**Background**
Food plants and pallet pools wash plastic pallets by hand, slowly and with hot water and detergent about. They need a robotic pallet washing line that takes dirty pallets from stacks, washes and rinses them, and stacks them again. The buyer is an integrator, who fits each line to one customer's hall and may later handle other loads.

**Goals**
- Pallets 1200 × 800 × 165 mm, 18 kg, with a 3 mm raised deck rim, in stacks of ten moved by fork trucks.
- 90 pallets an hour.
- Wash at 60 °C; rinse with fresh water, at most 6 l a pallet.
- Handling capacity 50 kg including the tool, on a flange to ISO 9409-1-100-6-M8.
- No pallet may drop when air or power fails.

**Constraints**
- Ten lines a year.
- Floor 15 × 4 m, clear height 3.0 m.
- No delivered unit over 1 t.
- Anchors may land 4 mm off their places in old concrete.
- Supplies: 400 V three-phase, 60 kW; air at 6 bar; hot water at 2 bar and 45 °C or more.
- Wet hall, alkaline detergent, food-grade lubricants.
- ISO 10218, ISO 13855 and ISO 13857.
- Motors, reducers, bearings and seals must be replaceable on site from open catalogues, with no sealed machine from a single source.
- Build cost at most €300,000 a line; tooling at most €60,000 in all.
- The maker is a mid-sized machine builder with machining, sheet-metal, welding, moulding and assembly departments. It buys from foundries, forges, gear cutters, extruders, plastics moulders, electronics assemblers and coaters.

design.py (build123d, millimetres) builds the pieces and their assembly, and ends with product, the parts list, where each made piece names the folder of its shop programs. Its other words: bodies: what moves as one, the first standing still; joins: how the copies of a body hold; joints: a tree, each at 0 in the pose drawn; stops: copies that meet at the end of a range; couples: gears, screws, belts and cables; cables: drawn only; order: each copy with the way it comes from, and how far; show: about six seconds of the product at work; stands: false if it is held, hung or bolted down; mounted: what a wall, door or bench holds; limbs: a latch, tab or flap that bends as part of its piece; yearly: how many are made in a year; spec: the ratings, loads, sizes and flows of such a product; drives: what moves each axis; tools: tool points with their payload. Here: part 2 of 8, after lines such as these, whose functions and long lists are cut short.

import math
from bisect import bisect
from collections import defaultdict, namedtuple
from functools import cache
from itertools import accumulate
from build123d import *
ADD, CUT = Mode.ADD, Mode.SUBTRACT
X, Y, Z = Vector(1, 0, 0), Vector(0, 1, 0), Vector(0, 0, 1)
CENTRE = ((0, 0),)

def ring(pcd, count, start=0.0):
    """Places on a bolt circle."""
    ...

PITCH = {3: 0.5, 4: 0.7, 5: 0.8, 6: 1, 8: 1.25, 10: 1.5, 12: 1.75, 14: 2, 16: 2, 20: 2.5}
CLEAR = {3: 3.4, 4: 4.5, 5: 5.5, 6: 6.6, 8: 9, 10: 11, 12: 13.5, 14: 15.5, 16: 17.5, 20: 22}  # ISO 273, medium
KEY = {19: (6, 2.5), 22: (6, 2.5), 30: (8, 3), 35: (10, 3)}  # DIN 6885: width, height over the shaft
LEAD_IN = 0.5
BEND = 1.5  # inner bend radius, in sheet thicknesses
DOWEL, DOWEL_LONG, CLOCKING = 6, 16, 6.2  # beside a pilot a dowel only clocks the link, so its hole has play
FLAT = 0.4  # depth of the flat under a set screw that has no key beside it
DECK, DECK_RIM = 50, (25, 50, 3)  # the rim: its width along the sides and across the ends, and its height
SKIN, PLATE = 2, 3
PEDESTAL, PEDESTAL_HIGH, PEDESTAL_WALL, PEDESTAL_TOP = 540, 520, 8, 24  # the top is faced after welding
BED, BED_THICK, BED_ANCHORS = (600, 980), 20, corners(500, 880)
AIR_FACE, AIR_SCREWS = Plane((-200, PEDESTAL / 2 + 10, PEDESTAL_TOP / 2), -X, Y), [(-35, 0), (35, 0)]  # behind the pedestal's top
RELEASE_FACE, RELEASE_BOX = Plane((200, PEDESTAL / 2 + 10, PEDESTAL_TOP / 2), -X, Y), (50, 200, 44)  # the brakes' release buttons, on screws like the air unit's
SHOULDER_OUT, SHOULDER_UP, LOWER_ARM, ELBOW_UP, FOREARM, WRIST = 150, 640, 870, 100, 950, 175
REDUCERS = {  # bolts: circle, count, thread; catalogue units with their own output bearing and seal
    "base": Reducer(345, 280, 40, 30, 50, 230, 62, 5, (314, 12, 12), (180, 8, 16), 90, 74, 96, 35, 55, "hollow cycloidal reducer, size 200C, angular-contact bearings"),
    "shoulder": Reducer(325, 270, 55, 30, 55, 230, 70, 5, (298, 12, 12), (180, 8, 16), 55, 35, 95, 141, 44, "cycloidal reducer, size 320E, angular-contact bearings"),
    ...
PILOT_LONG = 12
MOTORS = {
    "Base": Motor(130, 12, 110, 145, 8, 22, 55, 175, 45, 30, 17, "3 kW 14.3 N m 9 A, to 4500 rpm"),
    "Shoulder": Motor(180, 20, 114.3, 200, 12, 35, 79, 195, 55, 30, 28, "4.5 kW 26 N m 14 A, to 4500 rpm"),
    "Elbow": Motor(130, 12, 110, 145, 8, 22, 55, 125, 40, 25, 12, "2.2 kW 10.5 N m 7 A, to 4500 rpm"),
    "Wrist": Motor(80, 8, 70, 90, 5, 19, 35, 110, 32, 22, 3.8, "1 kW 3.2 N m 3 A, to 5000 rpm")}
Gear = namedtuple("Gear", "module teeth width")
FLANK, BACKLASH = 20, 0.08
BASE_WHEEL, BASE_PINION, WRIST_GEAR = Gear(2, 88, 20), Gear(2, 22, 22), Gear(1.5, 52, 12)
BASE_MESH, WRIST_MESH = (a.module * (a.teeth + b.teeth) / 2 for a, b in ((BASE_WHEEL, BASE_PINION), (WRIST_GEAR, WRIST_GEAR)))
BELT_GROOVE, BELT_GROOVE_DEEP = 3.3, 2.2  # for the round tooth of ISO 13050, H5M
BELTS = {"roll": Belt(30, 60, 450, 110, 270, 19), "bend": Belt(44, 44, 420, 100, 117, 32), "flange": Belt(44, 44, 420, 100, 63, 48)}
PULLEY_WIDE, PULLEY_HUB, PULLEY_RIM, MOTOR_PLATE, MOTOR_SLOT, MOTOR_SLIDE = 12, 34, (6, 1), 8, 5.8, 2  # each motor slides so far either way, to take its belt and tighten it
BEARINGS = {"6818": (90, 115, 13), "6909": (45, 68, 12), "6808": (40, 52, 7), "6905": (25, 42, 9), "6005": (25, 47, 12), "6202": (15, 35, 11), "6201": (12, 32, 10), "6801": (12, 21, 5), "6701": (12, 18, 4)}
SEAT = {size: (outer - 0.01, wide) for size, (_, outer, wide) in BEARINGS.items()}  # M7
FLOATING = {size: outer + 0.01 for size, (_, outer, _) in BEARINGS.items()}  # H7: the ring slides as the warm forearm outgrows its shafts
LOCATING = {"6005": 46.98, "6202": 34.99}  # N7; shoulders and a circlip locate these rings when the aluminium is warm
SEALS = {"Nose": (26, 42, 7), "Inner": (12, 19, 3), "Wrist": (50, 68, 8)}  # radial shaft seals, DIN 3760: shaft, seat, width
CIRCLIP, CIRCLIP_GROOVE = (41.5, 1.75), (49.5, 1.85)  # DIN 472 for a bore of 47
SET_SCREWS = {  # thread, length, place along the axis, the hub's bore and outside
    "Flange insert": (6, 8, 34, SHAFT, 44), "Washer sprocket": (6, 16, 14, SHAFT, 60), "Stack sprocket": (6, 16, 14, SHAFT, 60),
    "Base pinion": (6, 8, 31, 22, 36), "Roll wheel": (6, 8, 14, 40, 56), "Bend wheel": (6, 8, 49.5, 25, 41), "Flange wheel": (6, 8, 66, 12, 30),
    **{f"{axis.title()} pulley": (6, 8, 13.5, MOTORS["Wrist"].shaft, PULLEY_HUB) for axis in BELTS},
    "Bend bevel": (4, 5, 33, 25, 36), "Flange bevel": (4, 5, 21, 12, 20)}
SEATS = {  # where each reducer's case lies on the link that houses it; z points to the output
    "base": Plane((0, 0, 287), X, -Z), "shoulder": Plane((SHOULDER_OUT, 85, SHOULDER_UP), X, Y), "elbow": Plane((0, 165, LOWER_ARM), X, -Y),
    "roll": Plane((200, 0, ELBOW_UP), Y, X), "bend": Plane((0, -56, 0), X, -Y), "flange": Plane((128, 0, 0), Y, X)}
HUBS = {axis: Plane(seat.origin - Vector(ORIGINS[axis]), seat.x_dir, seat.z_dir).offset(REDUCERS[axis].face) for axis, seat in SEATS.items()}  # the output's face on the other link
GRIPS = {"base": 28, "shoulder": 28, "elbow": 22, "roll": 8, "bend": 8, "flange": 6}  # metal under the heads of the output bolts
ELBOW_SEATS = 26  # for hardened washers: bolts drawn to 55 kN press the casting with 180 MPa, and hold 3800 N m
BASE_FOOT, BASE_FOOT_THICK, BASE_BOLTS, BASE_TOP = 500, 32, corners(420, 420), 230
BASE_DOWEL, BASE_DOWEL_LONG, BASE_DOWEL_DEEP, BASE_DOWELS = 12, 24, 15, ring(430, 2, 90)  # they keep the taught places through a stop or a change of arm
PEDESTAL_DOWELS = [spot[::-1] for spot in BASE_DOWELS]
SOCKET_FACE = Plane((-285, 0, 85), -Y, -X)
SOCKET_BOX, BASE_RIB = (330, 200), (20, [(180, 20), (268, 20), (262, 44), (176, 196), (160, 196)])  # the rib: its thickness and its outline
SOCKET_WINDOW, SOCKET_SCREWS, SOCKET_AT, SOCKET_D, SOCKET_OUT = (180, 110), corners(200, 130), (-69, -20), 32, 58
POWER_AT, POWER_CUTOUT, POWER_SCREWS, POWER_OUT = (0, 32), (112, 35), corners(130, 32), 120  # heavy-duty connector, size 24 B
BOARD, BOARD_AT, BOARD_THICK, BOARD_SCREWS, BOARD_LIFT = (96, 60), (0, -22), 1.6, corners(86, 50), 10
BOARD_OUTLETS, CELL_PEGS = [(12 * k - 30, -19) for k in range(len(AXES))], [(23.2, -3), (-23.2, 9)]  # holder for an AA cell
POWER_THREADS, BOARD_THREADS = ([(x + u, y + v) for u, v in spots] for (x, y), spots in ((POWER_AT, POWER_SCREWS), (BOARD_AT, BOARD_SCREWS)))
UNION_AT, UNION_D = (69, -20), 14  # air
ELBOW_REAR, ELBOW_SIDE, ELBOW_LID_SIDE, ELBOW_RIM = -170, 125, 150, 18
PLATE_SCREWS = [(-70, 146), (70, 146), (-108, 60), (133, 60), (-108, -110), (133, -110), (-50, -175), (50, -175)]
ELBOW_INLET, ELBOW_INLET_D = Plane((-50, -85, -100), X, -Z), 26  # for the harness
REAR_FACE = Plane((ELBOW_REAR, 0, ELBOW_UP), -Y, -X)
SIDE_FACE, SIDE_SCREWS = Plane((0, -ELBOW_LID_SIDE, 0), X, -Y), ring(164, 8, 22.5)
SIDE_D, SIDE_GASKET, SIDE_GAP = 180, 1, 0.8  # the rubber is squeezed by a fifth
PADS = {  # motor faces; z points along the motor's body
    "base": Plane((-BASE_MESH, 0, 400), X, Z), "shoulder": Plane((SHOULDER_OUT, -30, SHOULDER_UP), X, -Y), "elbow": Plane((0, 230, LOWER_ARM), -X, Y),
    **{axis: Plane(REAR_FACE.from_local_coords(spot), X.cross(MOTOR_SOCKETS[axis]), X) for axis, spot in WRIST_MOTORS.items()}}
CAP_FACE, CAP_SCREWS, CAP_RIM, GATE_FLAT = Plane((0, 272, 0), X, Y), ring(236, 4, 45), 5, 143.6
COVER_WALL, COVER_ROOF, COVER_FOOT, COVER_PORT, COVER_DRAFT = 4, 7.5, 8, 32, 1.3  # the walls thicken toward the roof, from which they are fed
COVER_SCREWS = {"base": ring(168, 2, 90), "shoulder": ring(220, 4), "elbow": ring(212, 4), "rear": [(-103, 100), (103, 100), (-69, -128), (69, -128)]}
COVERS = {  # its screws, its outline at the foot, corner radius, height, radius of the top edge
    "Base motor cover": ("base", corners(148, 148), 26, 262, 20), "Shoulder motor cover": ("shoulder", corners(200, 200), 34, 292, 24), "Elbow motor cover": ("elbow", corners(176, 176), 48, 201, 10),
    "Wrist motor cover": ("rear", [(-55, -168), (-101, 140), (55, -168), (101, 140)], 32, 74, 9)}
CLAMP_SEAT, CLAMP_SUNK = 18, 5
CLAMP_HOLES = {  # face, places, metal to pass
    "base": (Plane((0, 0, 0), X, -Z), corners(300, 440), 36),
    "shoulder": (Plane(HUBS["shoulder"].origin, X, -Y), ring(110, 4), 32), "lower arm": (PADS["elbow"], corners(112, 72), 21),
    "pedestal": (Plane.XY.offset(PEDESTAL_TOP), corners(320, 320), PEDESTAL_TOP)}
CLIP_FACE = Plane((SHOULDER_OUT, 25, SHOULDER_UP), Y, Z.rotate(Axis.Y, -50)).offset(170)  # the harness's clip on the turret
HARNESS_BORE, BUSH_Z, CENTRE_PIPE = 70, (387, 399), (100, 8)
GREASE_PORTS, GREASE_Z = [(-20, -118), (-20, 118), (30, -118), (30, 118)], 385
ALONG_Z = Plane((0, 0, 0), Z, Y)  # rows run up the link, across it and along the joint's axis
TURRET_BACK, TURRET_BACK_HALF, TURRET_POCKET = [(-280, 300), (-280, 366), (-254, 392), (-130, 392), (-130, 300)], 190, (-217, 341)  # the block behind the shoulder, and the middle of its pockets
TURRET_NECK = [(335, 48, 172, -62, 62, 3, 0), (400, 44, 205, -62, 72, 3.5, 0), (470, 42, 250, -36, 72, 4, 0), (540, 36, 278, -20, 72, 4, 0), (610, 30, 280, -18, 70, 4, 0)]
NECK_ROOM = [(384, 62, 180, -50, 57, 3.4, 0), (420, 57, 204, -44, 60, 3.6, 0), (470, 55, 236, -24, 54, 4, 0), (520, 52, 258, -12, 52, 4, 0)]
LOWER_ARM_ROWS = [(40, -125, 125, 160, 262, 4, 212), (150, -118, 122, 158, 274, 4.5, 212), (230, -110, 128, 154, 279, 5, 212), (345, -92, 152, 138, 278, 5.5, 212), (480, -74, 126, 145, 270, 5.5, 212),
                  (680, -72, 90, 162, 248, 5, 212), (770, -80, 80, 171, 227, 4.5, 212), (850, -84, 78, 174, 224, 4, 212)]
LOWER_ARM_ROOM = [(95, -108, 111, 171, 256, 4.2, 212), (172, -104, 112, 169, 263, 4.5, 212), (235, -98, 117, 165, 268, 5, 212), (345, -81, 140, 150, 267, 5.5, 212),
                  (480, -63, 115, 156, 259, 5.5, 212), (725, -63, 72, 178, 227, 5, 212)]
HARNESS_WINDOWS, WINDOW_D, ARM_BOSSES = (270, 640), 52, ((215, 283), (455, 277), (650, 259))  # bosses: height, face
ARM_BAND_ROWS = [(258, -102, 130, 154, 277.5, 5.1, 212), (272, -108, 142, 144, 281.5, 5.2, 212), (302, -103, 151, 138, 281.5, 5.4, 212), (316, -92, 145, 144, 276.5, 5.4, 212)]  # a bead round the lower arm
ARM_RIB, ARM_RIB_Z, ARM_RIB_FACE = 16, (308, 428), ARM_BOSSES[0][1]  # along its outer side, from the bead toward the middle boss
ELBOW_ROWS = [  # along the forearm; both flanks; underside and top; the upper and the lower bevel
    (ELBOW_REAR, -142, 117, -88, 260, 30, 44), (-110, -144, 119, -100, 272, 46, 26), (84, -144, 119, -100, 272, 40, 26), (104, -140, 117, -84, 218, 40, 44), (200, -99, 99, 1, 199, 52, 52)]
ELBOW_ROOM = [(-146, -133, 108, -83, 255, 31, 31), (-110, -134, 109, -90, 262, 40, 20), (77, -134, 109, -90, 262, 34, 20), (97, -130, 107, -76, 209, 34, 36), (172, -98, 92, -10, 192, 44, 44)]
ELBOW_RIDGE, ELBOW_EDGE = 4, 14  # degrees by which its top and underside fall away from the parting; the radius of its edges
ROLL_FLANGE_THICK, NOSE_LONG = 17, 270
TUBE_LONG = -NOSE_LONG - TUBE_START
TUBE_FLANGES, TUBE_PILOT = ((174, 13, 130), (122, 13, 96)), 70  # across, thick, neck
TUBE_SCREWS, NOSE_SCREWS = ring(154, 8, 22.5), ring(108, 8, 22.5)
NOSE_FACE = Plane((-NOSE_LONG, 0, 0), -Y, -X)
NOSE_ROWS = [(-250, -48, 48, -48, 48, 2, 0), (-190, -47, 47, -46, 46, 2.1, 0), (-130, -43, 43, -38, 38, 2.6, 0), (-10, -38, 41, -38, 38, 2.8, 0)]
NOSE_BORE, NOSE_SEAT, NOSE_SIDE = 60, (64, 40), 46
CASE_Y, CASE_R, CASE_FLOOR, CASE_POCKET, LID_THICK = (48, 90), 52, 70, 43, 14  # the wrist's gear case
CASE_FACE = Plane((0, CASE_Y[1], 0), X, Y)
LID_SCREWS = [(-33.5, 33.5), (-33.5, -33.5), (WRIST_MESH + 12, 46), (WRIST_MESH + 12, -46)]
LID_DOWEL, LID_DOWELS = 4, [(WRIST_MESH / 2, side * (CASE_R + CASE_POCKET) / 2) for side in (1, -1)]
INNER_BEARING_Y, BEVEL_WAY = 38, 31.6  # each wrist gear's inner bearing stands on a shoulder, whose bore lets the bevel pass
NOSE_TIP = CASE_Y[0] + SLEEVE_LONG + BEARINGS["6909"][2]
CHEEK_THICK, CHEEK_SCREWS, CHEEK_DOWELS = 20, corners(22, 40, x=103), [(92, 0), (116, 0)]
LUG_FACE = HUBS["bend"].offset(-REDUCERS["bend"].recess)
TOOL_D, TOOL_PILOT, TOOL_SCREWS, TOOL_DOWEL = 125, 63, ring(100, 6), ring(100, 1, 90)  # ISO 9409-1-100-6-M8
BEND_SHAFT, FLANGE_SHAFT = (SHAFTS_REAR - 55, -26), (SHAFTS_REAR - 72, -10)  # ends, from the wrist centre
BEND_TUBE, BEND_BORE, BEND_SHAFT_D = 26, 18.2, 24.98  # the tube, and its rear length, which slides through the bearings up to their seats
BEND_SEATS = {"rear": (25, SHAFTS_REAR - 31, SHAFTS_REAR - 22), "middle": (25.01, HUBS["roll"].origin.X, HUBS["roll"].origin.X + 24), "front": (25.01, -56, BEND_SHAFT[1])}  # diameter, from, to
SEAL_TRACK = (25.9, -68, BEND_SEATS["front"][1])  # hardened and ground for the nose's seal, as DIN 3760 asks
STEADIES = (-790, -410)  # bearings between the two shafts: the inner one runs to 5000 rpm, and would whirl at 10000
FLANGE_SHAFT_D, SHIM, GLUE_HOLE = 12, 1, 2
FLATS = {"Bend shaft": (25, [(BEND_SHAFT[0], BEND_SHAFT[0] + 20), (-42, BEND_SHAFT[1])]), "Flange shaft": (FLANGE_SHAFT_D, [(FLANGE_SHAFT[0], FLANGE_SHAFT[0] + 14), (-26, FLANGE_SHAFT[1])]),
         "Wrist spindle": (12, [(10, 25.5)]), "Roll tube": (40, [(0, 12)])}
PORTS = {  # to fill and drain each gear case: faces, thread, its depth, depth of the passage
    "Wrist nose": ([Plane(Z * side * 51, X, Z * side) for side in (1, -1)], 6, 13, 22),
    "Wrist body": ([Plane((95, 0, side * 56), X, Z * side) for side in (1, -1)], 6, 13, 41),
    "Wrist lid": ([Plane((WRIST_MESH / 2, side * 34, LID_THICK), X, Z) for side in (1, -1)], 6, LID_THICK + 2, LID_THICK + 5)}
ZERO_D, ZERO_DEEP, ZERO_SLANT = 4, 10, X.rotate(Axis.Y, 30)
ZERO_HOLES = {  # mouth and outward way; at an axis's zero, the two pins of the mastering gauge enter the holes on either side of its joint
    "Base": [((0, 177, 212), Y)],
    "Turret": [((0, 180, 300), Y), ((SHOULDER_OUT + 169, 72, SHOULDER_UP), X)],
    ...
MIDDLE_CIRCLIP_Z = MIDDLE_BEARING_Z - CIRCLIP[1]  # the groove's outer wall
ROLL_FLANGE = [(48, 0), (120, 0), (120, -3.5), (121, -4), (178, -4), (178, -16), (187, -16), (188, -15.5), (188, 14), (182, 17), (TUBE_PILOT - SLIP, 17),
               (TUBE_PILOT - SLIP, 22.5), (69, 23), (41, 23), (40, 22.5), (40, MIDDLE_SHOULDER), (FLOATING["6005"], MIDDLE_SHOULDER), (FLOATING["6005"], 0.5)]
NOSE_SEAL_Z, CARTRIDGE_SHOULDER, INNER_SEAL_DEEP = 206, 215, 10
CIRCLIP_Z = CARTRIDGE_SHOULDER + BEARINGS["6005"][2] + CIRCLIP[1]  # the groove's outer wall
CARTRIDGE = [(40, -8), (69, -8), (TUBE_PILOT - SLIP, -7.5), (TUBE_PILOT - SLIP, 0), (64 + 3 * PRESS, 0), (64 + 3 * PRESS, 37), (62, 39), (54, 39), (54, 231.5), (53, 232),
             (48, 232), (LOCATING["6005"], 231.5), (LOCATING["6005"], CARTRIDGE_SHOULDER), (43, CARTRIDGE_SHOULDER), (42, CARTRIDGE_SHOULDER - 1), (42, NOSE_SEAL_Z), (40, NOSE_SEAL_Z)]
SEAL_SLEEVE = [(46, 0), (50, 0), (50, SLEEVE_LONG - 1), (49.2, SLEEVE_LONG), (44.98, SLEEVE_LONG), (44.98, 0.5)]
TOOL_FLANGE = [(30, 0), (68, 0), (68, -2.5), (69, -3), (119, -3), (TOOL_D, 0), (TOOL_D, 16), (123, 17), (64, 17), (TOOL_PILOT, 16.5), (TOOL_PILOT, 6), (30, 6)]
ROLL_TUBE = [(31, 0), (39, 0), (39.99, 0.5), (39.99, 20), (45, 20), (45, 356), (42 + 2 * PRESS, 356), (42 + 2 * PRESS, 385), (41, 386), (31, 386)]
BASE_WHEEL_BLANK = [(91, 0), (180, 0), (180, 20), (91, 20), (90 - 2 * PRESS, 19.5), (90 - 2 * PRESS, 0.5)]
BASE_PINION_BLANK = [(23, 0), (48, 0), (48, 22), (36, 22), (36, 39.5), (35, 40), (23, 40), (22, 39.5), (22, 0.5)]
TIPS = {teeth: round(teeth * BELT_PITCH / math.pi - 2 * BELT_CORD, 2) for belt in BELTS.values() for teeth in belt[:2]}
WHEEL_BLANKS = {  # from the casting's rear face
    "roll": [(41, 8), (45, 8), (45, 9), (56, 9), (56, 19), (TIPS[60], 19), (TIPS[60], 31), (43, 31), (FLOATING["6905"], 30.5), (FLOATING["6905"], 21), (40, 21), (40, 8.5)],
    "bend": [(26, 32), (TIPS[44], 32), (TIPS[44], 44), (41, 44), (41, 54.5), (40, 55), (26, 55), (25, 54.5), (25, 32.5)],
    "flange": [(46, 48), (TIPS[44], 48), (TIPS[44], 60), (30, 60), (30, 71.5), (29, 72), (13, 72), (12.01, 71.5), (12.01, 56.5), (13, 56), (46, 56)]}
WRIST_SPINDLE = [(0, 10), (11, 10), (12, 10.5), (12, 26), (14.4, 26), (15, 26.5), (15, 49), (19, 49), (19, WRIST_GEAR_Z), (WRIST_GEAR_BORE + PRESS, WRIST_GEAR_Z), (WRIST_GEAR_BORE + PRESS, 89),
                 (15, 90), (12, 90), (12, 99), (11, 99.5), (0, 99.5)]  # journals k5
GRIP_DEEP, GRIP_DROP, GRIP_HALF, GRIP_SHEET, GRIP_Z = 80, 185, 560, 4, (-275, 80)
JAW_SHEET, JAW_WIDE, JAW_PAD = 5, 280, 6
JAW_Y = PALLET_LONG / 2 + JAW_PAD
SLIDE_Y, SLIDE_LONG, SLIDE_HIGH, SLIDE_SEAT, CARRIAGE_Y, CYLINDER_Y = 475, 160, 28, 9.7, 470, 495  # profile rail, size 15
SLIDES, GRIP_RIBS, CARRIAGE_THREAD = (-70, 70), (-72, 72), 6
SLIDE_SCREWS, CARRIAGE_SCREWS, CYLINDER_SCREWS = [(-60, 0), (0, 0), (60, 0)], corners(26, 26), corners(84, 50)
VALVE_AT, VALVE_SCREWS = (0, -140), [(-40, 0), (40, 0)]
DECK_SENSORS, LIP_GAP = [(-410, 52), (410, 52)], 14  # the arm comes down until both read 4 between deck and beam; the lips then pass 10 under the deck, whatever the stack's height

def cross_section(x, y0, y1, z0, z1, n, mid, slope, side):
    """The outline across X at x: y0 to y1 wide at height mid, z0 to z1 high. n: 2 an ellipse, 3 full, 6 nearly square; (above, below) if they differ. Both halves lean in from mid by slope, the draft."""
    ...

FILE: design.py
def rounded(s, depth, how):
    """Rows that close the end s over depth: a "dome", a barrel about "y" or "z" (which narrows at its tip, for draft), or "flat" with an edge of that radius."""
    x, y0, y1, z0, z1, n, mid = s
    y, out = (y0 + y1) / 2, []
    for f in (0.12, 0.2, 0.3, 0.4, 0.5, 0.6, 0.7, 0.8, 0.87, 0.93, 0.97, 0.99, 1):
        fy, fz = {"dome": (f, f), "y": (1, f), "z": (f, 1 - (1 - f) ** 4 * 1.3), "flat": (1, 1)}[how]
        edge = abs(depth) * (1 - f) * (how == "flat")
        out.append((x + depth * (1 - math.sqrt(1 - f * f)), y + (y0 - y) * fy + edge, y + (y1 - y) * fy - edge, mid + (z0 - mid) * fz + edge, mid + (z1 - mid) * fz - edge, n, mid))
    return out


def even(rows):
    """Rows at even steps, on curves that pass through the given ones and never overshoot them: a loft through uneven sections bulges."""
    flat = [(*r[:5], *(r[5] if isinstance(r[5], tuple) else (r[5], r[5])), r[6]) for r in rows]
    steps = [math.hypot(b[0] - a[0], max(abs(v - u) for u, v in zip(a[1:5], b[1:5]))) for a, b in zip(flat, flat[1:])]
    rates = [[(v - u) / h for u, v in zip(a, b)] for a, b, h in zip(flat, flat[1:], steps)]
    slopes = [rates[0], *([2 * p * q / (p + q) if p * q > 0 else 0 for p, q in zip(a, b)] for a, b in zip(rates, rates[1:])), rates[-1]]
    out, count = [], min(max(round(sum(steps) / 15), 20), 40)
    for i in range(count):
        s, k = i * sum(steps) / (count - 1), 0
        while k < len(steps) - 1 and s > steps[k]:
            s, k = s - steps[k], k + 1
        t, h = s / steps[k], steps[k]
        r = [(1 + 2 * t) * (1 - t) ** 2 * a + t * (1 - t) ** 2 * h * p + t * t * (3 - 2 * t) * b + t * t * (t - 1) * h * q for a, b, p, q in zip(flat[k], flat[k + 1], slopes[k], slopes[k + 1])]
        out.append((*r[:5], (r[5], r[6]), r[7]))
    return out


def laid(rows, wall, start, end, past):
    rows = [(*r[:5], r[5] if len(r) > 5 else 2.5, r[6] if len(r) > 6 else (r[3] + r[4]) / 2) for r in rows]
    if wall:
        slope = lambda k, i: (rows[min(k + 1, len(rows) - 1)][i] - rows[max(k - 1, 0)][i]) / (rows[min(k + 1, len(rows) - 1)][0] - rows[max(k - 1, 0)][0])
        rows = [(r[0], *(r[i] + wall * math.hypot(1, slope(k, i)) * (1 if i % 2 else -1) for i in range(1, 5)), *r[5:]) for k, r in enumerate(rows)]
    for way, how in ((1, start), (-1, end)):
        first, rest = (rows[0], rows[1:]) if way > 0 else (rows[-1], rows[-2::-1])
        first = (first[0] + way * (wall if how else -past * bool(wall)), *first[1:])
        rows = ((rounded(first, way * max(how[0] - wall, 1), how[1]) if how else [first]) + rest)[::way]
    return even(rows)


def body(rows, wall=0.0, start=None, end=None, side=0, past=1.0, draft=1.5, at=Plane.XY):
    """A smooth solid along X through rows (x, y0, y1, z0, z1, n, mid); n and mid may be left off; mid = z0 (a flat bottom) is for solid bodies with square or dome ends only.
    start, end: (depth, "dome", "y", "z" or "flat") closes that end inside the first or last x, round or with an edge radius, and the next row lies further in than depth; None cuts it square and leaves it open.
    With wall: the room inside, which runs past an open end. side: 1 or -1 gives only what lies above or below mid; a room then reaches 1 past it, so that a half shell is the one less the other. at: where X, Y and Z lie."""
    rows = [(*r[:6], r[6] - side * bool(wall)) for r in laid(rows, wall, start, end, past)]
    near = [(rows[max(k - 1, 0)], rows[min(k + 1, len(rows) - 1)]) for k in range(len(rows))]
    steep = [min(math.hypot(1, max(abs(b[1] - a[1]), abs(b[2] - a[2])) / (b[0] - a[0])), 4) for a, b in near]
    return Solid.make_loft([at * cross_section(*r, math.tan(math.radians(draft)) * s, side) for r, s in zip(rows, steep)])


# ================================================================ Features that many pieces share
def outline(plane, points):
    """A closed sketch through points; a third number rounds that corner."""
    with BuildSketch(plane) as sketch:
        with BuildLine():
            Polyline(*[p[:2] for p in points], close=True)
        make_face()
        for x, y, radius in (p for p in points if len(p) == 3):
            fillet(sketch.vertices().sort_by_distance((x, y, 0))[0], radius)
    return sketch.sketch


def prism(plane, points, z0, z1, mode=ADD):
    extrude(outline(plane.offset(z0), points), z1 - z0, dir=plane.z_dir, mode=mode)


def disc(plane, d, z0, z1, mode=ADD, spots=CENTRE):
    with BuildSketch(plane.offset(z0)) as sketch:
        with Locations(*spots):
            Circle(d / 2)
    extrude(sketch.sketch, z1 - z0, dir=plane.z_dir, mode=mode)


def slab(plane, width, height, z0, z1, radius=0, mode=ADD, spots=CENTRE, taper=0):
    with BuildSketch(plane.offset(z0)) as sketch:
        with Locations(*spots):
            RectangleRounded(width, height, radius) if radius else Rectangle(width, height)
    extrude(sketch.sketch, z1 - z0, dir=plane.z_dir, taper=taper, mode=mode)


def hexagon(plane, across, z0, z1, mode=ADD):
    with BuildSketch(plane.offset(z0)) as sketch:
        RegularPolygon(across / 2, 6, major_radius=False)
    extrude(sketch.sketch, z1 - z0, dir=plane.z_dir, mode=mode)


def block(xs, ys, zs, mode=ADD):
    with Locations((sum(xs) / 2, sum(ys) / 2, sum(zs) / 2)):
        Box(*(abs(b - a) for a, b in (xs, ys, zs)), mode=mode)


def turned(plane, profile, mode=ADD):
    """Revolves (diameter, z) or (diameter, z, corner radius) about the plane's normal."""
    half = outline(Plane(plane.origin, plane.x_dir, -plane.y_dir), [(p[0] / 2, *p[1:]) for p in profile])
    revolve(half, Axis(plane.origin, plane.z_dir), mode=mode)


def holes(plane, spots, d, depth):
    """Holes into the face whose outward normal is the plane's."""
    disc(plane, d, -depth, 0, CUT, spots)


def tapped(plane, spots, thread, depth):
    """Blind threads, drilled three pitches deeper."""
    holes(plane, spots, thread, depth)
    holes(plane, spots, round(thread - PITCH[thread], 1), depth + 3 * PITCH[thread])


def bore(plane, d, depth):
    """A seat with its lead-in."""
    turned(plane, [(0, 0), (d + 2 * LEAD_IN, 0), (d, -LEAD_IN), (d, -depth), (0, -depth)], CUT)


def clamp_holes(name):
    """Counterbored holes by which a piece is screwed to the mill's table"""
    face, spots, thick = CLAMP_HOLES[name]
    for spot in spots:
        turned(Plane(face.from_local_coords(spot), z_dir=face.z_dir), [(0, 0), (CLAMP_SEAT, 0), (CLAMP_SEAT, -CLAMP_SUNK), (CLEAR[6], -CLAMP_SUNK - 0.3 * (CLAMP_SEAT - CLEAR[6])), (CLEAR[6], -thick), (0, -thick)], CUT)


def zero_holes(piece):
    for mouth, way in ZERO_HOLES[piece]:
        holes(Plane(mouth, z_dir=way), CENTRE, ZERO_D, ZERO_DEEP)


def ports(piece):
    faces, thread, tapped_deep, deep = PORTS[piece]
    for face in faces:
        holes(face, CENTRE, thread, tapped_deep)
        holes(face, CENTRE, thread - PITCH[thread], deep)


def keyway(shaft, z0, z1):
    width, proud = KEY[shaft]
    block((0, shaft / 2 + proud + 0.3), (-width / 2, width / 2), (z0, z1), CUT)


def set_screw_hole(hub):
    thread, _, z, _, outside = SET_SCREWS[hub]
    disc(Plane.XZ, thread, -outside / 2, 0, CUT, [(0, z)])


def flats(shaft, spans):
    for span in spans:
        block((-shaft / 2, shaft / 2), (shaft / 2 - FLAT, shaft / 2 + 1), span, CUT)


def flipped(plane):
    return Plane(plane.origin, plane.x_dir, -plane.z_dir)


Fold = namedtuple("Fold", "plane line thick")  # the line is one face of the sheet; the metal lies to its left


def folded(fold, z0, z1):
    """Sheet with parallel bends; a third number at a corner is its inner radius."""
    points = [Vector(p[:2]) for p in fold.line]
    ways = [(b - a).normalized() for a, b in zip(points, points[1:])]
    near, far = [], []
    for given, point, before, after in zip(fold.line, points, [ways[0], *ways], [*ways, ways[-1]]):
        other = point + Z.cross(before + after) * fold.thick / (1 + before.dot(after))
        inner, turn = given[2] if len(given) == 3 else BEND * fold.thick, before.cross(after).Z
        near.append((point.X, point.Y, *([inner + fold.thick * (turn > 0)] if turn else [])))
        far.append((other.X, other.Y, *([inner + fold.thick * (turn < 0)] if turn else [])))
    prism(fold.plane, near + far[::-1], z0, z1)


def box_tube(plane, width, height, wall, z0, z1):
    slab(plane, width, height, z0, z1, 2 * wall)
    slab(plane, width - 2 * wall, height - 2 * wall, z0, z1, wall, CUT)


def tooth_gap(gear, spot):
    """An involute gap about +x; spot gives the point for a radius and an angle."""
    module, teeth = gear[:2]
    pitch = module * teeth / 2
    base, root, tip = pitch * math.cos(math.radians(FLANK)), pitch - 1.25 * module, pitch + 1.2 * module
    involute = lambda r: math.sqrt(max((r / base) ** 2 - 1, 0)) - math.acos(min(base / r, 1))
    half_gap = lambda r: (math.pi * module / 2 + BACKLASH) / 2 / pitch + involute(r) - involute(pitch)
    flank = lambda r, side: spot(r, side * half_gap(r))
    start = max(base, root)
    with BuildSketch(mode=Mode.PRIVATE) as gap:
        with BuildLine():
            for side in (1, -1):
                ThreePointArc(flank(start, side), flank(pitch, side), flank(tip, side))
                if start > root:
                    Line(flank(root, side), flank(start, side))
            for r in (root, tip):
                Line(flank(r, 1), flank(r, -1))
        make_face()
    return gap.sketch


def cut_teeth(gear, z0):
    """Spur teeth, with one on +x."""
    gap = tooth_gap(gear, lambda r, angle: (r * math.cos(angle), r * math.sin(angle)))
    with BuildSketch(Plane.XY.offset(z0)) as gaps:
        with PolarLocations(0, gear.teeth, 180 / gear.teeth):
            add(gap)
    extrude(gaps.sketch, gear.width, dir=Z, mode=CUT)


def cut_mitre_teeth(teeth, heel, z0, z1):
    """Teeth that run toward the origin, with one on +x; on the back cone they are those of a spur gear."""
    slant = math.sqrt(2)

    def section(z):
        def spot(r, angle):
            radius = z * r / (2 * heel * slant - r)
            return radius * math.cos(angle * slant), radius * math.sin(angle * slant)
        return Pos(0, 0, z) * tooth_gap(Gear(2 * heel / teeth, teeth * slant, z1 - z0), spot)

    gap = loft([section(z0), section(z1)], ruled=True, mode=Mode.PRIVATE)
    with PolarLocations(0, teeth, 180 / teeth):
        add(gap, mode=CUT)


def case_spots(axis):
    pcd, count, _ = REDUCERS[axis].case_bolts
    return ring(pcd, count, 180 / count)


def output_spots(axis):
    pcd, count, _ = REDUCERS[axis].output_bolts
    return ring(pcd, count, 180 / count)


def dowel_spot(axis):
    return ring(REDUCERS[axis].output_bolts[0], 1)


def reducer_seat(axis, depth=PILOT_LONG + 1):
    """Pilot bore and bolt circle for a reducer's case."""
    unit = REDUCERS[axis]
    bore(SEATS[axis], unit.pilot, depth)
    tapped(SEATS[axis], case_spots(axis), unit.case_bolts[2], 2 * unit.case_bolts[2] + 1)


def output_holes(axis, face):
    """Bolt holes and dowel hole in the link that a reducer's output carries."""
    disc(face, CLEAR[REDUCERS[axis].output_bolts[2]], 0, GRIPS[axis], CUT, output_spots(axis))
    disc(face, CLOCKING, 0, 10, CUT, dowel_spot(axis))


def output_recess(axis, face):
    unit = REDUCERS[axis]
    bore(flipped(face.offset(-unit.recess)), unit.output, unit.recess)


def motor_spots(motor):
    return ring(motor.pcd, 4, 45)


def motor_seat(face, motor, depth):
    bore(face, motor.pilot, depth)
    tapped(face, motor_spots(motor), motor.thread, 2 * motor.thread - 1)


# ================================================================ Arm: castings
@cache
def base_skin():
    with BuildPart() as skin:
        slab(Plane.XY, BASE_FOOT, BASE_FOOT, 0, BASE_FOOT_THICK + 2, 45, taper=2)
        turned(Plane.XY, [(0, 10), (450, 10), (450, 30), (416, 48, 20), (352, 190, 80), (348, BASE_TOP), (0, BASE_TOP)])
        with BuildSketch(Plane.YZ.offset(SOCKET_FACE.origin.X)) as socket_box:
            Trapezoid(*SOCKET_BOX, 88, align=(Align.CENTER, Align.MIN))
            fillet(socket_box.vertices().group_by(Axis.Y)[-1], 14)
        extrude(amount=180)
        thick, rib = BASE_RIB
        for way in (Vector(spot).normalized() for spot in BASE_BOLTS if spot[0] > 0):
            with BuildPart():
                prism(Plane((0, 0, 0), way, way.cross(Z)), rib, -thick, thick)
                prism(Plane((0, 0, 0), Z.cross(way), way), [(-thick / 2 - 3, 0), (thick / 2 + 3, 0), (thick / 2 - 3, BASE_TOP), (3 - thick / 2, BASE_TOP)], 0, BASE_FOOT, Mode.INTERSECT)
    return skin.part


@cache
def base_room():
    with BuildPart() as room:
        turned(Plane.XY, [(0, -12), (392, -12), (308, 194, 20), (0, 194)])
        slab(Plane.XY, 180, SOCKET_BOX[0] - 32, -12, SOCKET_BOX[1] - 16, 16, spots=[(-178, 0)], taper=2)
    return room.part


def make_base():
    with BuildPart() as base:
        add(base_skin())
        add(base_room(), mode=CUT)
        output_recess("base", HUBS["base"])
        output_holes("base", HUBS["base"])
        disc(HUBS["base"], 26, GRIPS["base"], 40, CUT, output_spots("base"))
        disc(HUBS["base"], HARNESS_BORE, 0, 40, CUT)
        disc(Plane.XY, CLEAR[20], 0, BASE_FOOT_THICK, CUT, BASE_BOLTS)
        disc(Plane.XY, 36, BASE_FOOT_THICK, 50, CUT, BASE_BOLTS)
        slab(SOCKET_FACE, *SOCKET_WINDOW, -30, 0, 12, CUT)
        tapped(SOCKET_FACE, SOCKET_SCREWS, 5, 11)
        disc(Plane.XY, BASE_DOWEL + 0.02, 0, BASE_DOWEL_DEEP, CUT, BASE_DOWELS)
        clamp_holes("base")
        zero_holes("Base")
    return base.part


@cache
def turret_skin():
    """A drum over axis 1, a neck that leans forward and the cheek that holds the shoulder's drive."""
    cheek = SEATS["shoulder"]
    with BuildPart() as skin:
        turned(SEATS["base"], [(0, 0), (356, 0), (356, -96, 26), (0, -108)])
        turned(PADS["base"], [(0, -84), (110, -84), (192, -24, 30), (192, 0), (0, 0)])
        prism(Plane.XY, [(-30, 0), (-32, -70), (-10, -70), (-10, 70), (-32, 70)], 395, 400, CUT)
        for out in (Y, -Y):
            extrude(outline(Plane.XZ, [(*corner, 8) for corner in TURRET_BACK]), TURRET_BACK_HALF, dir=out, taper=1.2)
            slab(Plane(Plane.XZ.from_local_coords(TURRET_POCKET) + out * TURRET_BACK_HALF, X, -out), 96, 54, 0, TURRET_BACK_HALF - 10, 14, CUT, taper=2)
        add(body(TURRET_NECK, at=ALONG_Z))
        turned(cheek, [(0, 0), (332, 0), (340, -85), (338, -108, 14), (256, -110), (254, -115), (0, -115)])
        turned(cheek, [(0, 1), (264, 1), (256, -80, 12), (0, -80)], CUT)
    return skin.part


@cache
def turret_room():
    with BuildPart() as room:
        turned(SEATS["base"], [(0, 0), (274, 0), (274, -83, 3), (0, -83)])
    return room.part


@cache
def neck_room():
    with BuildPart() as room:
        add(body(NECK_ROOM, start=(8, "flat"), end=(8, "flat"), at=ALONG_Z))
        disc(SEATS["shoulder"], 300, -150, 0, CUT)
        turned(Plane((132, 0, 436), X, Y), [(0, -100), (54, -100), (60, 0), (54, 110), (0, 110)])
    return room.part


def make_turret():
    ceiling = SEATS["base"].offset(-83)
    with BuildPart() as turret:
        add(turret_skin())
        add(turret_room(), mode=CUT)
        add(neck_room(), mode=CUT)
        holes(ceiling, GREASE_PORTS, 6, 25)
        reducer_seat("base")
        bore(ceiling, FLOATING["6818"], SEAT["6818"][1])
        holes(ceiling, CENTRE, 104, 15)
        holes(ceiling, CENTRE, HARNESS_BORE, 32)
        motor_seat(PADS["base"], MOTORS["Base"], 6)
        holes(PADS["base"], CENTRE, 52, 32)
        tapped(PADS["base"], COVER_SCREWS["base"], 5, 10)
        reducer_seat("shoulder")
        motor_seat(PADS["shoulder"], MOTORS["Shoulder"], 36)
        tapped(PADS["shoulder"], COVER_SCREWS["shoulder"], 5, 10)
        tapped(CLIP_FACE, CENTRE, 8, 16)
        zero_holes("Turret")
    return turret.part


@cache
def lower_arm_skin():
    with BuildPart() as skin:
        add(body(LOWER_ARM_ROWS, at=ALONG_Z))
        add(body(ARM_BAND_ROWS, at=ALONG_Z))
        slab(Plane((0, ARM_RIB_FACE, sum(ARM_RIB_Z) / 2), X, Y), ARM_RIB, ARM_RIB_Z[1] - ARM_RIB_Z[0], -12, 0, 6, taper=10)
        turned(CAP_FACE, [(0, -122), (284, -122), (290, -60), (286, -4, 16), (252, -3), (250, 0), (0, 0)])
        turned(SEATS["elbow"], [(0, 0), (228, 0), (232, -47), (230, -65), (0, -65)])
        for height, face in ARM_BOSSES:
            turned(Plane((0, face, height), X, Y), [(0, 0), (40, 0, 3), (46, -14), (0, -14)])
        turned(SEATS["elbow"], [(0, 1), (174, 1), (170, -45, 4), (0, -45)], CUT)
    return skin.part


@cache
def lower_arm_room():
    with BuildPart() as room:
        add(body(LOWER_ARM_ROOM, start=(16, "flat"), end=(16, "flat"), at=ALONG_Z))
        disc(CAP_FACE, 262, -122, 0, CUT)
        for height in HARNESS_WINDOWS:
            turned(Plane((0, 0, height), X, Y), [(0, 105), (WINDOW_D - 4, 105), (WINDOW_D + 3, 200), (0, 200)])
    return room.part


@cache
def hub_room():
    with BuildPart() as room:
        turned(CAP_FACE, [(0, 30), (220, 30), (222, 3), (215, -86, 4), (0, -86)])
    return room.part


def make_lower_arm():
    with BuildPart() as arm:
        add(lower_arm_skin())
        add(lower_arm_room(), mode=CUT)
        add(hub_room(), mode=CUT)
        slab(CAP_FACE, 60, 10, -122, 0, mode=CUT, spots=[(0, GATE_FLAT + 5)])  # where the runner is milled off
        clamp_holes("shoulder")
        clamp_holes("lower arm")
        output_recess("shoulder", HUBS["shoulder"])
        output_holes("shoulder", HUBS["shoulder"])
        disc(HUBS["shoulder"], 26, GRIPS["shoulder"], 40, CUT, output_spots("shoulder"))
        tapped(CAP_FACE, CAP_SCREWS, 5, 10)
        reducer_seat("elbow")
        motor_seat(PADS["elbow"], MOTORS["Elbow"], 21)
        tapped(PADS["elbow"], COVER_SCREWS["elbow"], 5, 10)
        height, face = ARM_BOSSES[-1]
        holes(Plane((0, face, height), X, Y), CENTRE, 24, 30)  # way for the elbow motor's cable
        zero_holes("Lower arm")
    return arm.part


def bevelled(near, far, low, high, upper, lower, radius):
    """A section of the elbow housing: four bevels with rounded edges."""
    fall = math.tan(math.radians(ELBOW_RIDGE))

    def flank(wide, side):
        foot, head = low + fall * (wide - lower), high - fall * (wide - upper)
        return [(side * y, z, radius) for y, z in ((wide - lower, foot), (wide, foot + lower), (wide, head - upper), (wide - upper, head))]

    return [(0, low), *flank(far, 1), (0, high), *flank(-near, -1)[::-1]]


def faceted(rows, radius):
    """An angular body along x, straight from row to row."""
    return Solid.make_loft([outline(Plane.YZ.offset(x), bevelled(*sizes, radius)).wire() for x, *sizes in rows], ruled=True)


def elbow_mouth(x0, x1):
    """The opening that the wrist motors go in by, inside the rim."""
    _, near, far, low, high, upper, lower = ELBOW_ROWS[0]
    return faceted([(x, near + ELBOW_RIM, far - ELBOW_RIM, low + ELBOW_RIM, high - ELBOW_RIM, upper - 14, lower - 12) for x in (x0, x1)], 6)


@cache
def elbow_skin():
    with BuildPart() as skin:
        add(faceted(ELBOW_ROWS, ELBOW_EDGE))
        turned(SIDE_FACE, [(0, 0), (SIDE_D, 0), (186, -ELBOW_LID_SIDE), (SIDE_D, -ELBOW_LID_SIDE - ELBOW_SIDE), (0, -ELBOW_LID_SIDE - ELBOW_SIDE)])
    return skin.part


@cache
def elbow_room():
    with BuildPart() as room:
        add(faceted(ELBOW_ROOM, 6))
        add(elbow_mouth(ELBOW_REAR - 50, ELBOW_ROOM[1][0] - 10))
        turned(HUBS["elbow"], [(0, -10), (176, -10), (168, 25), (0, 25)], CUT)
        turned(SIDE_FACE, [(0, 0), (SIDE_D - 2, 0), (SIDE_D - 4, -24), (0, -24)], CUT)
        turned(SIDE_FACE, [(0, -60), (144, -60), (144, 0), (140, 50), (0, 50)])
    return room.part


def make_elbow_housing():
    with BuildPart() as housing:
        add(elbow_skin())
        add(elbow_room(), mode=CUT)
        output_recess("elbow", HUBS["elbow"])
        output_holes("elbow", HUBS["elbow"])
        disc(HUBS["elbow"], ELBOW_SEATS, GRIPS["elbow"], 30, CUT, output_spots("elbow"))
        tapped(SIDE_FACE, SIDE_SCREWS, 5, 14)
        reducer_seat("roll", 30)
        tapped(REAR_FACE, PLATE_SCREWS, 6, 14)
        holes(ELBOW_INLET, CENTRE, ELBOW_INLET_D, 24)
        zero_holes("Elbow housing")
    return housing.part


@cache
def forearm_skin():
    (root, root_thick, root_neck), (tip, tip_thick, tip_neck) = TUBE_FLANGES
    with BuildPart() as skin:
        turned(Plane.XY, [(0, 0), (root, 0), (root, root_thick), (root_neck, root_thick), (root_neck, 30), (124, 62), (132, 66), (132, 76), (116, 82), (112, 104), (120, 108),
                          (120, 118), (tip_neck, 130, 8), (tip_neck, TUBE_LONG - tip_thick), (tip, TUBE_LONG - tip_thick),
                          (tip, TUBE_LONG), (0, TUBE_LONG)])
    return skin.part


@cache
def forearm_room():
    with BuildPart() as room:
        turned(Plane.XY, [(0, 0), (62, 0), (62, 18, 5), (98, 40, 10), (76, 125), (76, TUBE_LONG - 40, 10), (62, TUBE_LONG - 18, 5), (62, TUBE_LONG), (0, TUBE_LONG)])
    return room.part


def make_forearm():
    root, tip = flipped(Plane.XY), Plane.XY.offset(TUBE_LONG)
    with BuildPart() as forearm:
        add(forearm_skin())
        add(forearm_room(), mode=CUT)
        for face, spots, thread, flange in zip((root, tip), (TUBE_SCREWS, NOSE_SCREWS), (8, 6), TUBE_FLANGES):
            bore(face, TUBE_PILOT, 8.2)
            holes(face, spots, CLEAR[thread], flange[1])
    return forearm.part


@cache
def nose_skin():
    with BuildPart() as skin:
        add(body(NOSE_ROWS))
        turned(NOSE_FACE, [(0, 0), (TUBE_FLANGES[1][0], 0), (TUBE_FLANGES[1][0], -21, 4), (84, -38), (0, -38)])
        turned(Plane((0, 0, 0), X, Y), [(0, -56), (140, -56), (140, -39, 3), (100, -30, 6), (100, NOSE_SIDE), (0, NOSE_SIDE)])
    return skin.part


@cache
def nose_room():
    with BuildPart() as room:
        disc(NOSE_FACE, NOSE_BORE, -NOSE_LONG, 0)
        turned(SEATS["bend"], [(0, 0), (66, 0), (66, -90, 3), (0, -90)])
    return room.part


def make_wrist_nose():
    seat, tip = BEARINGS["6909"][0], NOSE_TIP
    side = Plane((0, 0, 0), X, Y)
    with BuildPart() as nose:
        add(nose_skin())
        turned(side, [(0, NOSE_SIDE), (51, NOSE_SIDE), (51, CASE_Y[0]), (seat + 0.01, CASE_Y[0]), (seat + 0.01, tip - LEAD_IN), (seat - 1, tip), (0, tip)])
        add(nose_room(), mode=CUT)
        bore(side.offset(tip), LOCATING["6202"], tip - INNER_BEARING_Y)
        holes(side.offset(INNER_BEARING_Y), CENTRE, BEVEL_WAY, 6)
        reducer_seat("bend")
        bore(NOSE_FACE, *NOSE_SEAT)
        tapped(NOSE_FACE, NOSE_SCREWS, 6, 14)
        ports("Wrist nose")
        zero_holes("Wrist nose")
    return nose.part

@cache
def wrist_skin():
    """A cone round the flange's drive, a gear case on one side and a lug for the cheek on the other."""
    front = SEATS["flange"]
    with BuildPart() as skin:
        with BuildSketch(CASE_FACE) as case:
            with Locations((WRIST_MESH / 2, 0)):
                SlotCenterToCenter(WRIST_MESH, 2 * CASE_R)
        extrude(case.sketch, CASE_Y[0] - 1 - CASE_Y[1])
        prism(Plane.YZ, [(CASE_Y[0] - 0.5, 0), (CASE_Y[0] + 1, 60), (40, 60), (40, -60), (CASE_Y[0] + 1, -60)], -60, 140, CUT)  # draft on the case's inner face
        turned(front, [(0, 0), (112, 0), (110, -41, 10), (20, -73, 6), (0, -74)])
        disc(CASE_FACE, 46, -78, -20, spots=[(WRIST_MESH, 0)])
        prism(LUG_FACE, [(82, 0), (84, -38, 10), (128, -38), (128, 38), (84, 38, 10)], -60, 0)
        slab(front, 200, 200, 0, 10, mode=CUT)
    return skin.part


def make_wrist_body():
    floor = Plane((0, CASE_FLOOR, 0), X, Y)
    with BuildPart() as wrist:
        add(wrist_skin())
        with BuildSketch(CASE_FACE):
            with Locations((WRIST_MESH / 2, 0)):
                SlotCenterToCenter(WRIST_MESH, 2 * CASE_POCKET)
        extrude(amount=CASE_FLOOR - CASE_Y[1], mode=CUT)
        bore(floor, SEAT["6909"][0], CASE_FLOOR - NOSE_SIDE)
        bore(Plane((WRIST_MESH, CASE_FLOOR, 0), X, Y), LOCATING["6202"], CASE_FLOOR - INNER_BEARING_Y)
        holes(Plane((WRIST_MESH, INNER_BEARING_Y, 0), X, Y), CENTRE, BEVEL_WAY, 32)
        tapped(CASE_FACE, LID_SCREWS, 4, 12)
        reducer_seat("flange")
        holes(SEATS["flange"], CENTRE, 36, 50)
        tapped(LUG_FACE, CHEEK_SCREWS, 8, 17)
        holes(CASE_FACE, LID_DOWELS, LID_DOWEL - 0.01, 10)
        holes(LUG_FACE, CHEEK_DOWELS, DOWEL - 0.01, 10)
        ports("Wrist body")
        zero_holes("Wrist body")
    return wrist.part


# ================================================================ Arm: machined pieces
def make_wrist_cheek():
    recess = REDUCERS["bend"].recess
    outer = Plane.XY.offset(CHEEK_THICK - recess)
    with BuildPart() as cheek:
        prism(Plane.XY, [(-54, -61, 52), (128, -37, 10), (128, 37, 10), (-54, 61, 52)], -recess, CHEEK_THICK - recess)
        output_recess("bend", Plane.XY)
        output_holes("bend", Plane.XY)
        holes(outer, CHEEK_SCREWS, CLEAR[8], CHEEK_THICK)
        holes(outer, output_spots("bend") + CHEEK_SCREWS, 15, 9)
        holes(outer, CHEEK_DOWELS, DOWEL + 0.02, CHEEK_THICK)
        zero_holes("Wrist cheek")
    return cheek.part


def make_wrist_lid():
    with BuildPart() as lid:
        with BuildSketch():
            with Locations((WRIST_MESH / 2 - 1, 0)):
                SlotCenterToCenter(WRIST_MESH - 2, 2 * CASE_R)
        extrude(amount=LID_THICK)
        for x in (0, WRIST_MESH):
            bore(Plane((x, 0, 0), X, -Z), SEAT["6201"][0], SEAT["6201"][1] + SHIM)
        disc(Plane.XY, CLEAR[4], 0, LID_THICK, CUT, LID_SCREWS)
        disc(Plane.XY, LID_DOWEL + 0.02, 0, LID_THICK, CUT, LID_DOWELS)
        ports("Wrist lid")
    return lid.part


def make_roll_flange():
    d, wide = CIRCLIP_GROOVE
    with BuildPart() as flange:
        turned(Plane.XY, ROLL_FLANGE)
        disc(Plane.XY, d, MIDDLE_CIRCLIP_Z, MIDDLE_CIRCLIP_Z + wide, CUT)
        output_holes("roll", Plane.XY)
        disc(Plane.XY, 15, GRIPS["roll"], ROLL_FLANGE_THICK, CUT, output_spots("roll"))
        disc(Plane.XY, 8, -4, ROLL_FLANGE_THICK, CUT, TUBE_SCREWS)
        zero_holes("Roll flange")
    return flange.part


def make_tool_flange():
    with BuildPart() as flange:
        turned(Plane.XY, TOOL_FLANGE)
        output_holes("flange", Plane.XY)
        disc(Plane.XY, 8, -3, 17, CUT, TOOL_SCREWS)
        disc(Plane.XY, 7.99, 5, 17, CUT, TOOL_DOWEL)
        zero_holes("Tool flange")
    return flange.part


def make_round(profile):
    """A piece that is only turned."""
    with BuildPart() as piece:
        turned(Plane.XY, profile)
    return piece.part


def make_gear(gear, blank, teeth_from=0, keyed=None):
    with BuildPart() as wheel:
        turned(Plane.XY, blank)
        cut_teeth(gear, teeth_from)
        if keyed:
            keyway(SET_SCREWS[keyed][3], 0, max(z for _, z in blank))
            set_screw_hole(keyed)
    return wheel.part


def make_bearing_cartridge():
    d, wide = CIRCLIP_GROOVE
    with BuildPart() as cartridge:
        turned(Plane.XY, CARTRIDGE)
        disc(Plane.XY, d, CIRCLIP_Z - wide, CIRCLIP_Z, CUT)
    return cartridge.part


def make_seal_sleeve():
    """The seal of axis 5 runs on it, and that axis's bearing stands on it."""
    return make_round(SEAL_SLEEVE)


def make_roll_tube():
    with BuildPart() as tube:
        turned(Plane.XY, ROLL_TUBE)
        flats(*FLATS["Roll tube"])
    return tube.part


def make_base_wheel():
    return make_gear(BASE_WHEEL, BASE_WHEEL_BLANK)


def make_base_pinion():
    return make_gear(BASE_PINION, BASE_PINION_BLANK, keyed="Base pinion")


def belt_grooves(teeth, z0):
    """Round-bottomed, with one on +x."""
    with BuildSketch(Plane.XY.offset(z0)) as grooves:
        with PolarLocations(TIPS[teeth] / 2, teeth):
            SlotOverall(2 * BELT_GROOVE_DEEP, BELT_GROOVE)
    extrude(grooves.sketch, PULLEY_WIDE, dir=Z, mode=CUT)


def make_belt_wheel(axis):
    with BuildPart() as wheel:
        turned(Plane.XY, WHEEL_BLANKS[axis])
        belt_grooves(BELTS[axis].wheel, BELTS[axis].level)
        set_screw_hole(f"{axis.title()} wheel")
    return wheel.part


def make_motor_plate():
    """Shuts the elbow housing, carries the wrist motors in slots and steadies the roll tube"""
    motor = MOTORS["Wrist"]
    with BuildPart() as plate:
        prism(Plane.XY, [(-y, z - ELBOW_UP, *edge) for y, z, *edge in bevelled(*ELBOW_ROWS[0][1:], ELBOW_EDGE)], 0, MOTOR_PLATE)
        with BuildSketch():
            for axis, belt in BELTS.items():
                for d, spots in ((motor.pilot + 0.5, CENTRE), (MOTOR_SLOT, motor_spots(motor))):
                    with Locations(*on_motor_plate(axis, spots)):
                        SlotCenterToCenter(2 * MOTOR_SLIDE, d, belt.toward)
        extrude(amount=MOTOR_PLATE, mode=CUT)
        bore(Plane.XY.offset(MOTOR_PLATE), SEAT["6808"][0], MOTOR_PLATE)
        disc(Plane.XY, CLEAR[6], 0, MOTOR_PLATE, CUT, PLATE_SCREWS)
        disc(Plane.XY, 5, 0, MOTOR_PLATE, CUT, COVER_SCREWS["rear"])
    return plate.part


def on_motor_plate(axis, spots):
    """Places on a wrist motor's flange, as they lie on the plate."""
    return [tuple(REAR_FACE.to_local_coords(PADS[axis].from_local_coords(spot)))[:2] for spot in spots]


def make_wrist_spindle():
    with BuildPart() as spindle:
        turned(Plane.XY, WRIST_SPINDLE)
        flats(*FLATS["Wrist spindle"])
    return spindle.part


def make_bend_shaft():
    rear, front = BEND_SHAFT
    with BuildPart() as shaft:
        disc(Plane.XY, BEND_SHAFT_D, rear, front)
        for journal in (*BEND_SEATS.values(), SEAL_TRACK):
            disc(Plane.XY, *journal)
        disc(Plane.XY, BEND_TUBE, BEND_SEATS["middle"][2], SEAL_TRACK[1])
        disc(Plane.XY, BEND_BORE, rear, front, CUT)
        for end in (flipped(Plane.XY.offset(rear)), Plane.XY.offset(front)):
            for seat, deep in (SEAT["6801"], (SEALS["Inner"][1], INNER_SEAL_DEEP)):
                turned(end, [(0, 0), (seat, 0), (seat, -deep), (0, -deep - 0.3 * seat)], CUT)
        disc(Plane.XZ, GLUE_HOLE, 0, BEND_TUBE, CUT, [(0, z) for z in STEADIES])
        flats(*FLATS["Bend shaft"])
    return shaft.part


def make_flange_shaft():
    with BuildPart() as shaft:
        disc(Plane.XY, FLANGE_SHAFT_D, *FLANGE_SHAFT)
        flats(*FLATS["Flange shaft"])
    return shaft.part


# ================================================================ Arm: covers and board
@cache
def hood(piece, wall=0):
    """A cast cover's outside or, with its wall, the room in it."""
    screws, (a, b, c, d), corner, high, edge = COVERS[piece]
    with BuildPart() as cover:
        with BuildSketch():
            add(outline(Plane.XY, [(*spot, corner) for spot in (a, c, d, b)]))
            if wall:
                offset(amount=-wall)
        extrude(amount=high - COVER_ROOF * bool(wall), taper=COVER_DRAFT + math.degrees((COVER_ROOF - wall) / high) * bool(wall))
        fillet(cover.edges().group_by(Axis.Z)[-1], edge - wall)
        for spot in COVER_SCREWS[screws] * (not wall):
            ear = Vector(spot).normalized() if screws != "rear" else X * math.copysign(1, spot[0])
            slab(Plane(Vector(spot) - ear * 10, ear, Z), 36, 32, 0, COVER_FOOT, 3, taper=2)
    return cover.part


def cover_port(piece):
    """The face and the place of the hole for a motor's cable."""
    _, ((_, side), *_), *_ = COVERS[piece]
    return Plane.XZ.offset(-side), [(0, MOTORS[size].stator + 26) for size in piece.split()[:1] if size != "Wrist"]


def make_motor_cover(piece):
    with BuildPart() as cover:
        add(hood(piece))
        add(hood(piece, COVER_WALL), mode=CUT)
        disc(Plane.XY, CLEAR[5], 0, COVER_FOOT, CUT, COVER_SCREWS[COVERS[piece][0]])
        face, spots = cover_port(piece)
        if spots:
            holes(face, spots, COVER_PORT, 2 * COVER_ROOF)
    return cover.part


@cache
def cap_skin():
    return make_round([(0, 0), (250, 0), (249.6, CAP_RIM), (222, CAP_RIM, 3), (200, 28, 18), (0, 34)])


@cache
def cap_room():
    return make_round([(0, 0), (214, 0), (193, 22, 13), (0, 26)])


def make_shoulder_cap():
    with BuildPart() as cap:
        add(cap_skin())
        add(cap_room(), mode=CUT)
        disc(Plane.XY, CLEAR[5], 0, CAP_RIM, CUT, CAP_SCREWS)
    return cap.part


def make_elbow_lid():
    with BuildPart() as lid:
        disc(Plane.XY, SIDE_D, 0, PLATE)
        disc(Plane.XY, CLEAR[5], 0, PLATE, CUT, SIDE_SCREWS)
    return lid.part


def make_elbow_gasket():
    with BuildPart() as gasket:
        disc(Plane.XY, SIDE_D, 0, SIDE_GASKET)
        disc(Plane.XY, 146, 0, SIDE_GASKET, CUT)
        disc(Plane.XY, CLEAR[5], 0, SIDE_GASKET, CUT, SIDE_SCREWS)
    return gasket.part


def make_socket_plate():
    with BuildPart() as plate:
        slab(Plane.XY, 220, 150, 0, PLATE, 8)
        disc(Plane.XY, CLEAR[5], 0, PLATE, CUT, SOCKET_SCREWS)
        disc(Plane.XY, SOCKET_D + 0.5, 0, PLATE, CUT, [SOCKET_AT])
        slab(Plane.XY, *POWER_CUTOUT, 0, PLATE, 2, CUT, [POWER_AT])
        disc(Plane.XY, 4, 0, PLATE, CUT, POWER_THREADS)
        disc(Plane.XY, UNION_D + 0.5, 0, PLATE, CUT, [UNION_AT])
        disc(Plane.XY, 3, 0, PLATE, CUT, BOARD_THREADS)
    return plate.part


def make_encoder_board():
    """Passes on the six encoders' data pairs, shares their supply, and feeds their turn counters from a lithium cell on a line of its own."""
    with BuildPart() as board:
        slab(Plane.XY, *BOARD, 0, BOARD_THICK)
        disc(Plane.XY, 3.2, 0, BOARD_THICK, CUT, BOARD_SCREWS)
        disc(Plane.XY, 2.6, 0, BOARD_THICK, CUT, CELL_PEGS)
    return board.part


# ================================================================ Pedestal and gripper
PEDESTAL_FOLD = Fold(Plane.XY, [(PEDESTAL_WALL - PEDESTAL / 2, -PEDESTAL / 2), (PEDESTAL / 2, -PEDESTAL / 2), (PEDESTAL / 2, PEDESTAL / 2)], PEDESTAL_WALL)
BEAM_FOLD = Fold(Plane.YZ, [(GRIP_Z[0], GRIP_DEEP), (GRIP_Z[0], 0), (GRIP_Z[1], 0), (GRIP_Z[1], GRIP_DEEP)], GRIP_SHEET)
LIP_Z = GRIP_DEEP + DECK + LIP_GAP + JAW_SHEET
JAW_FOLD = Fold(Plane.XZ, [(CARRIAGE_Y - 30, -SLIDE_HIGH - JAW_SHEET), (JAW_Y + JAW_SHEET, -SLIDE_HIGH - JAW_SHEET), (JAW_Y + JAW_SHEET, LIP_Z), (JAW_Y - 36, LIP_Z)], JAW_SHEET)


def make_pedestal_bed():
    with BuildPart() as bed:
        slab(Plane.XY, *BED, 0, BED_THICK, 12)
        disc(Plane.XY, CLEAR[20], 0, BED_THICK, CUT, BED_ANCHORS)
        slab(Plane.XY, 400, 400, 0, BED_THICK, 40, CUT)
    return bed.part


def make_pedestal_wall():
    with BuildPart() as wall:
        folded(PEDESTAL_FOLD, BED_THICK, PEDESTAL_HIGH - PEDESTAL_TOP)
    return wall.part


def make_pedestal_top():
    with BuildPart() as top:
        slab(Plane.XY, PEDESTAL + 20, PEDESTAL + 20, 0, PEDESTAL_TOP, 15)
        disc(Plane.XY, 300, 0, PEDESTAL_TOP, CUT)
        disc(Plane.XY, 20, 0, PEDESTAL_TOP, CUT, BASE_BOLTS)
        disc(Plane.XY, BASE_DOWEL - 0.01, 0, PEDESTAL_TOP, CUT, PEDESTAL_DOWELS)
        for face in (AIR_FACE, RELEASE_FACE):
            tapped(face, AIR_SCREWS, 6, 12)
        clamp_holes("pedestal")
    return top.part


def on_both_jaws(spots, y):
    return [(side * (y + u), v - GRIP_DROP) for side in (1, -1) for u, v in spots]


def on_both_slides(spots):
    return [(u, v + slide) for slide in SLIDES for u, v in spots]


BEAM_THREADS = on_both_jaws(on_both_slides(SLIDE_SCREWS), SLIDE_Y) + [(VALVE_AT[0] + u, VALVE_AT[1] + v) for u, v in VALVE_SCREWS]


def make_gripper_beam():
    """A channel whose edges bear on the pallet's deck; x runs along the pallet and z toward it."""
    with BuildPart() as beam:
        folded(BEAM_FOLD, -GRIP_HALF, GRIP_HALF)
        for d, spots in ((CLEAR[8], TOOL_SCREWS), (8.05, TOOL_DOWEL), (4, BEAM_THREADS), (12, DECK_SENSORS), (CLEAR[6], on_both_jaws(CYLINDER_SCREWS, CYLINDER_Y))):
            disc(Plane.XY, d, 0, GRIP_SHEET, CUT, spots)
        slab(Plane.XY, 280, GRIP_Z[1] - GRIP_Z[0] - 80, 0, GRIP_SHEET, 40, CUT, [(x, sum(GRIP_Z) / 2) for x in (-240, 240)])
    return beam.part


def make_gripper_rib():
    near, far = GRIP_Z[0] + GRIP_SHEET, GRIP_Z[1] - GRIP_SHEET
    with BuildPart() as rib:
        prism(Plane.YZ, [(near + 10, 0), (far - 10, 0), (far, 10), (far, 56), (near, 56), (near, 10)], -PLATE / 2, PLATE / 2)
    return rib.part
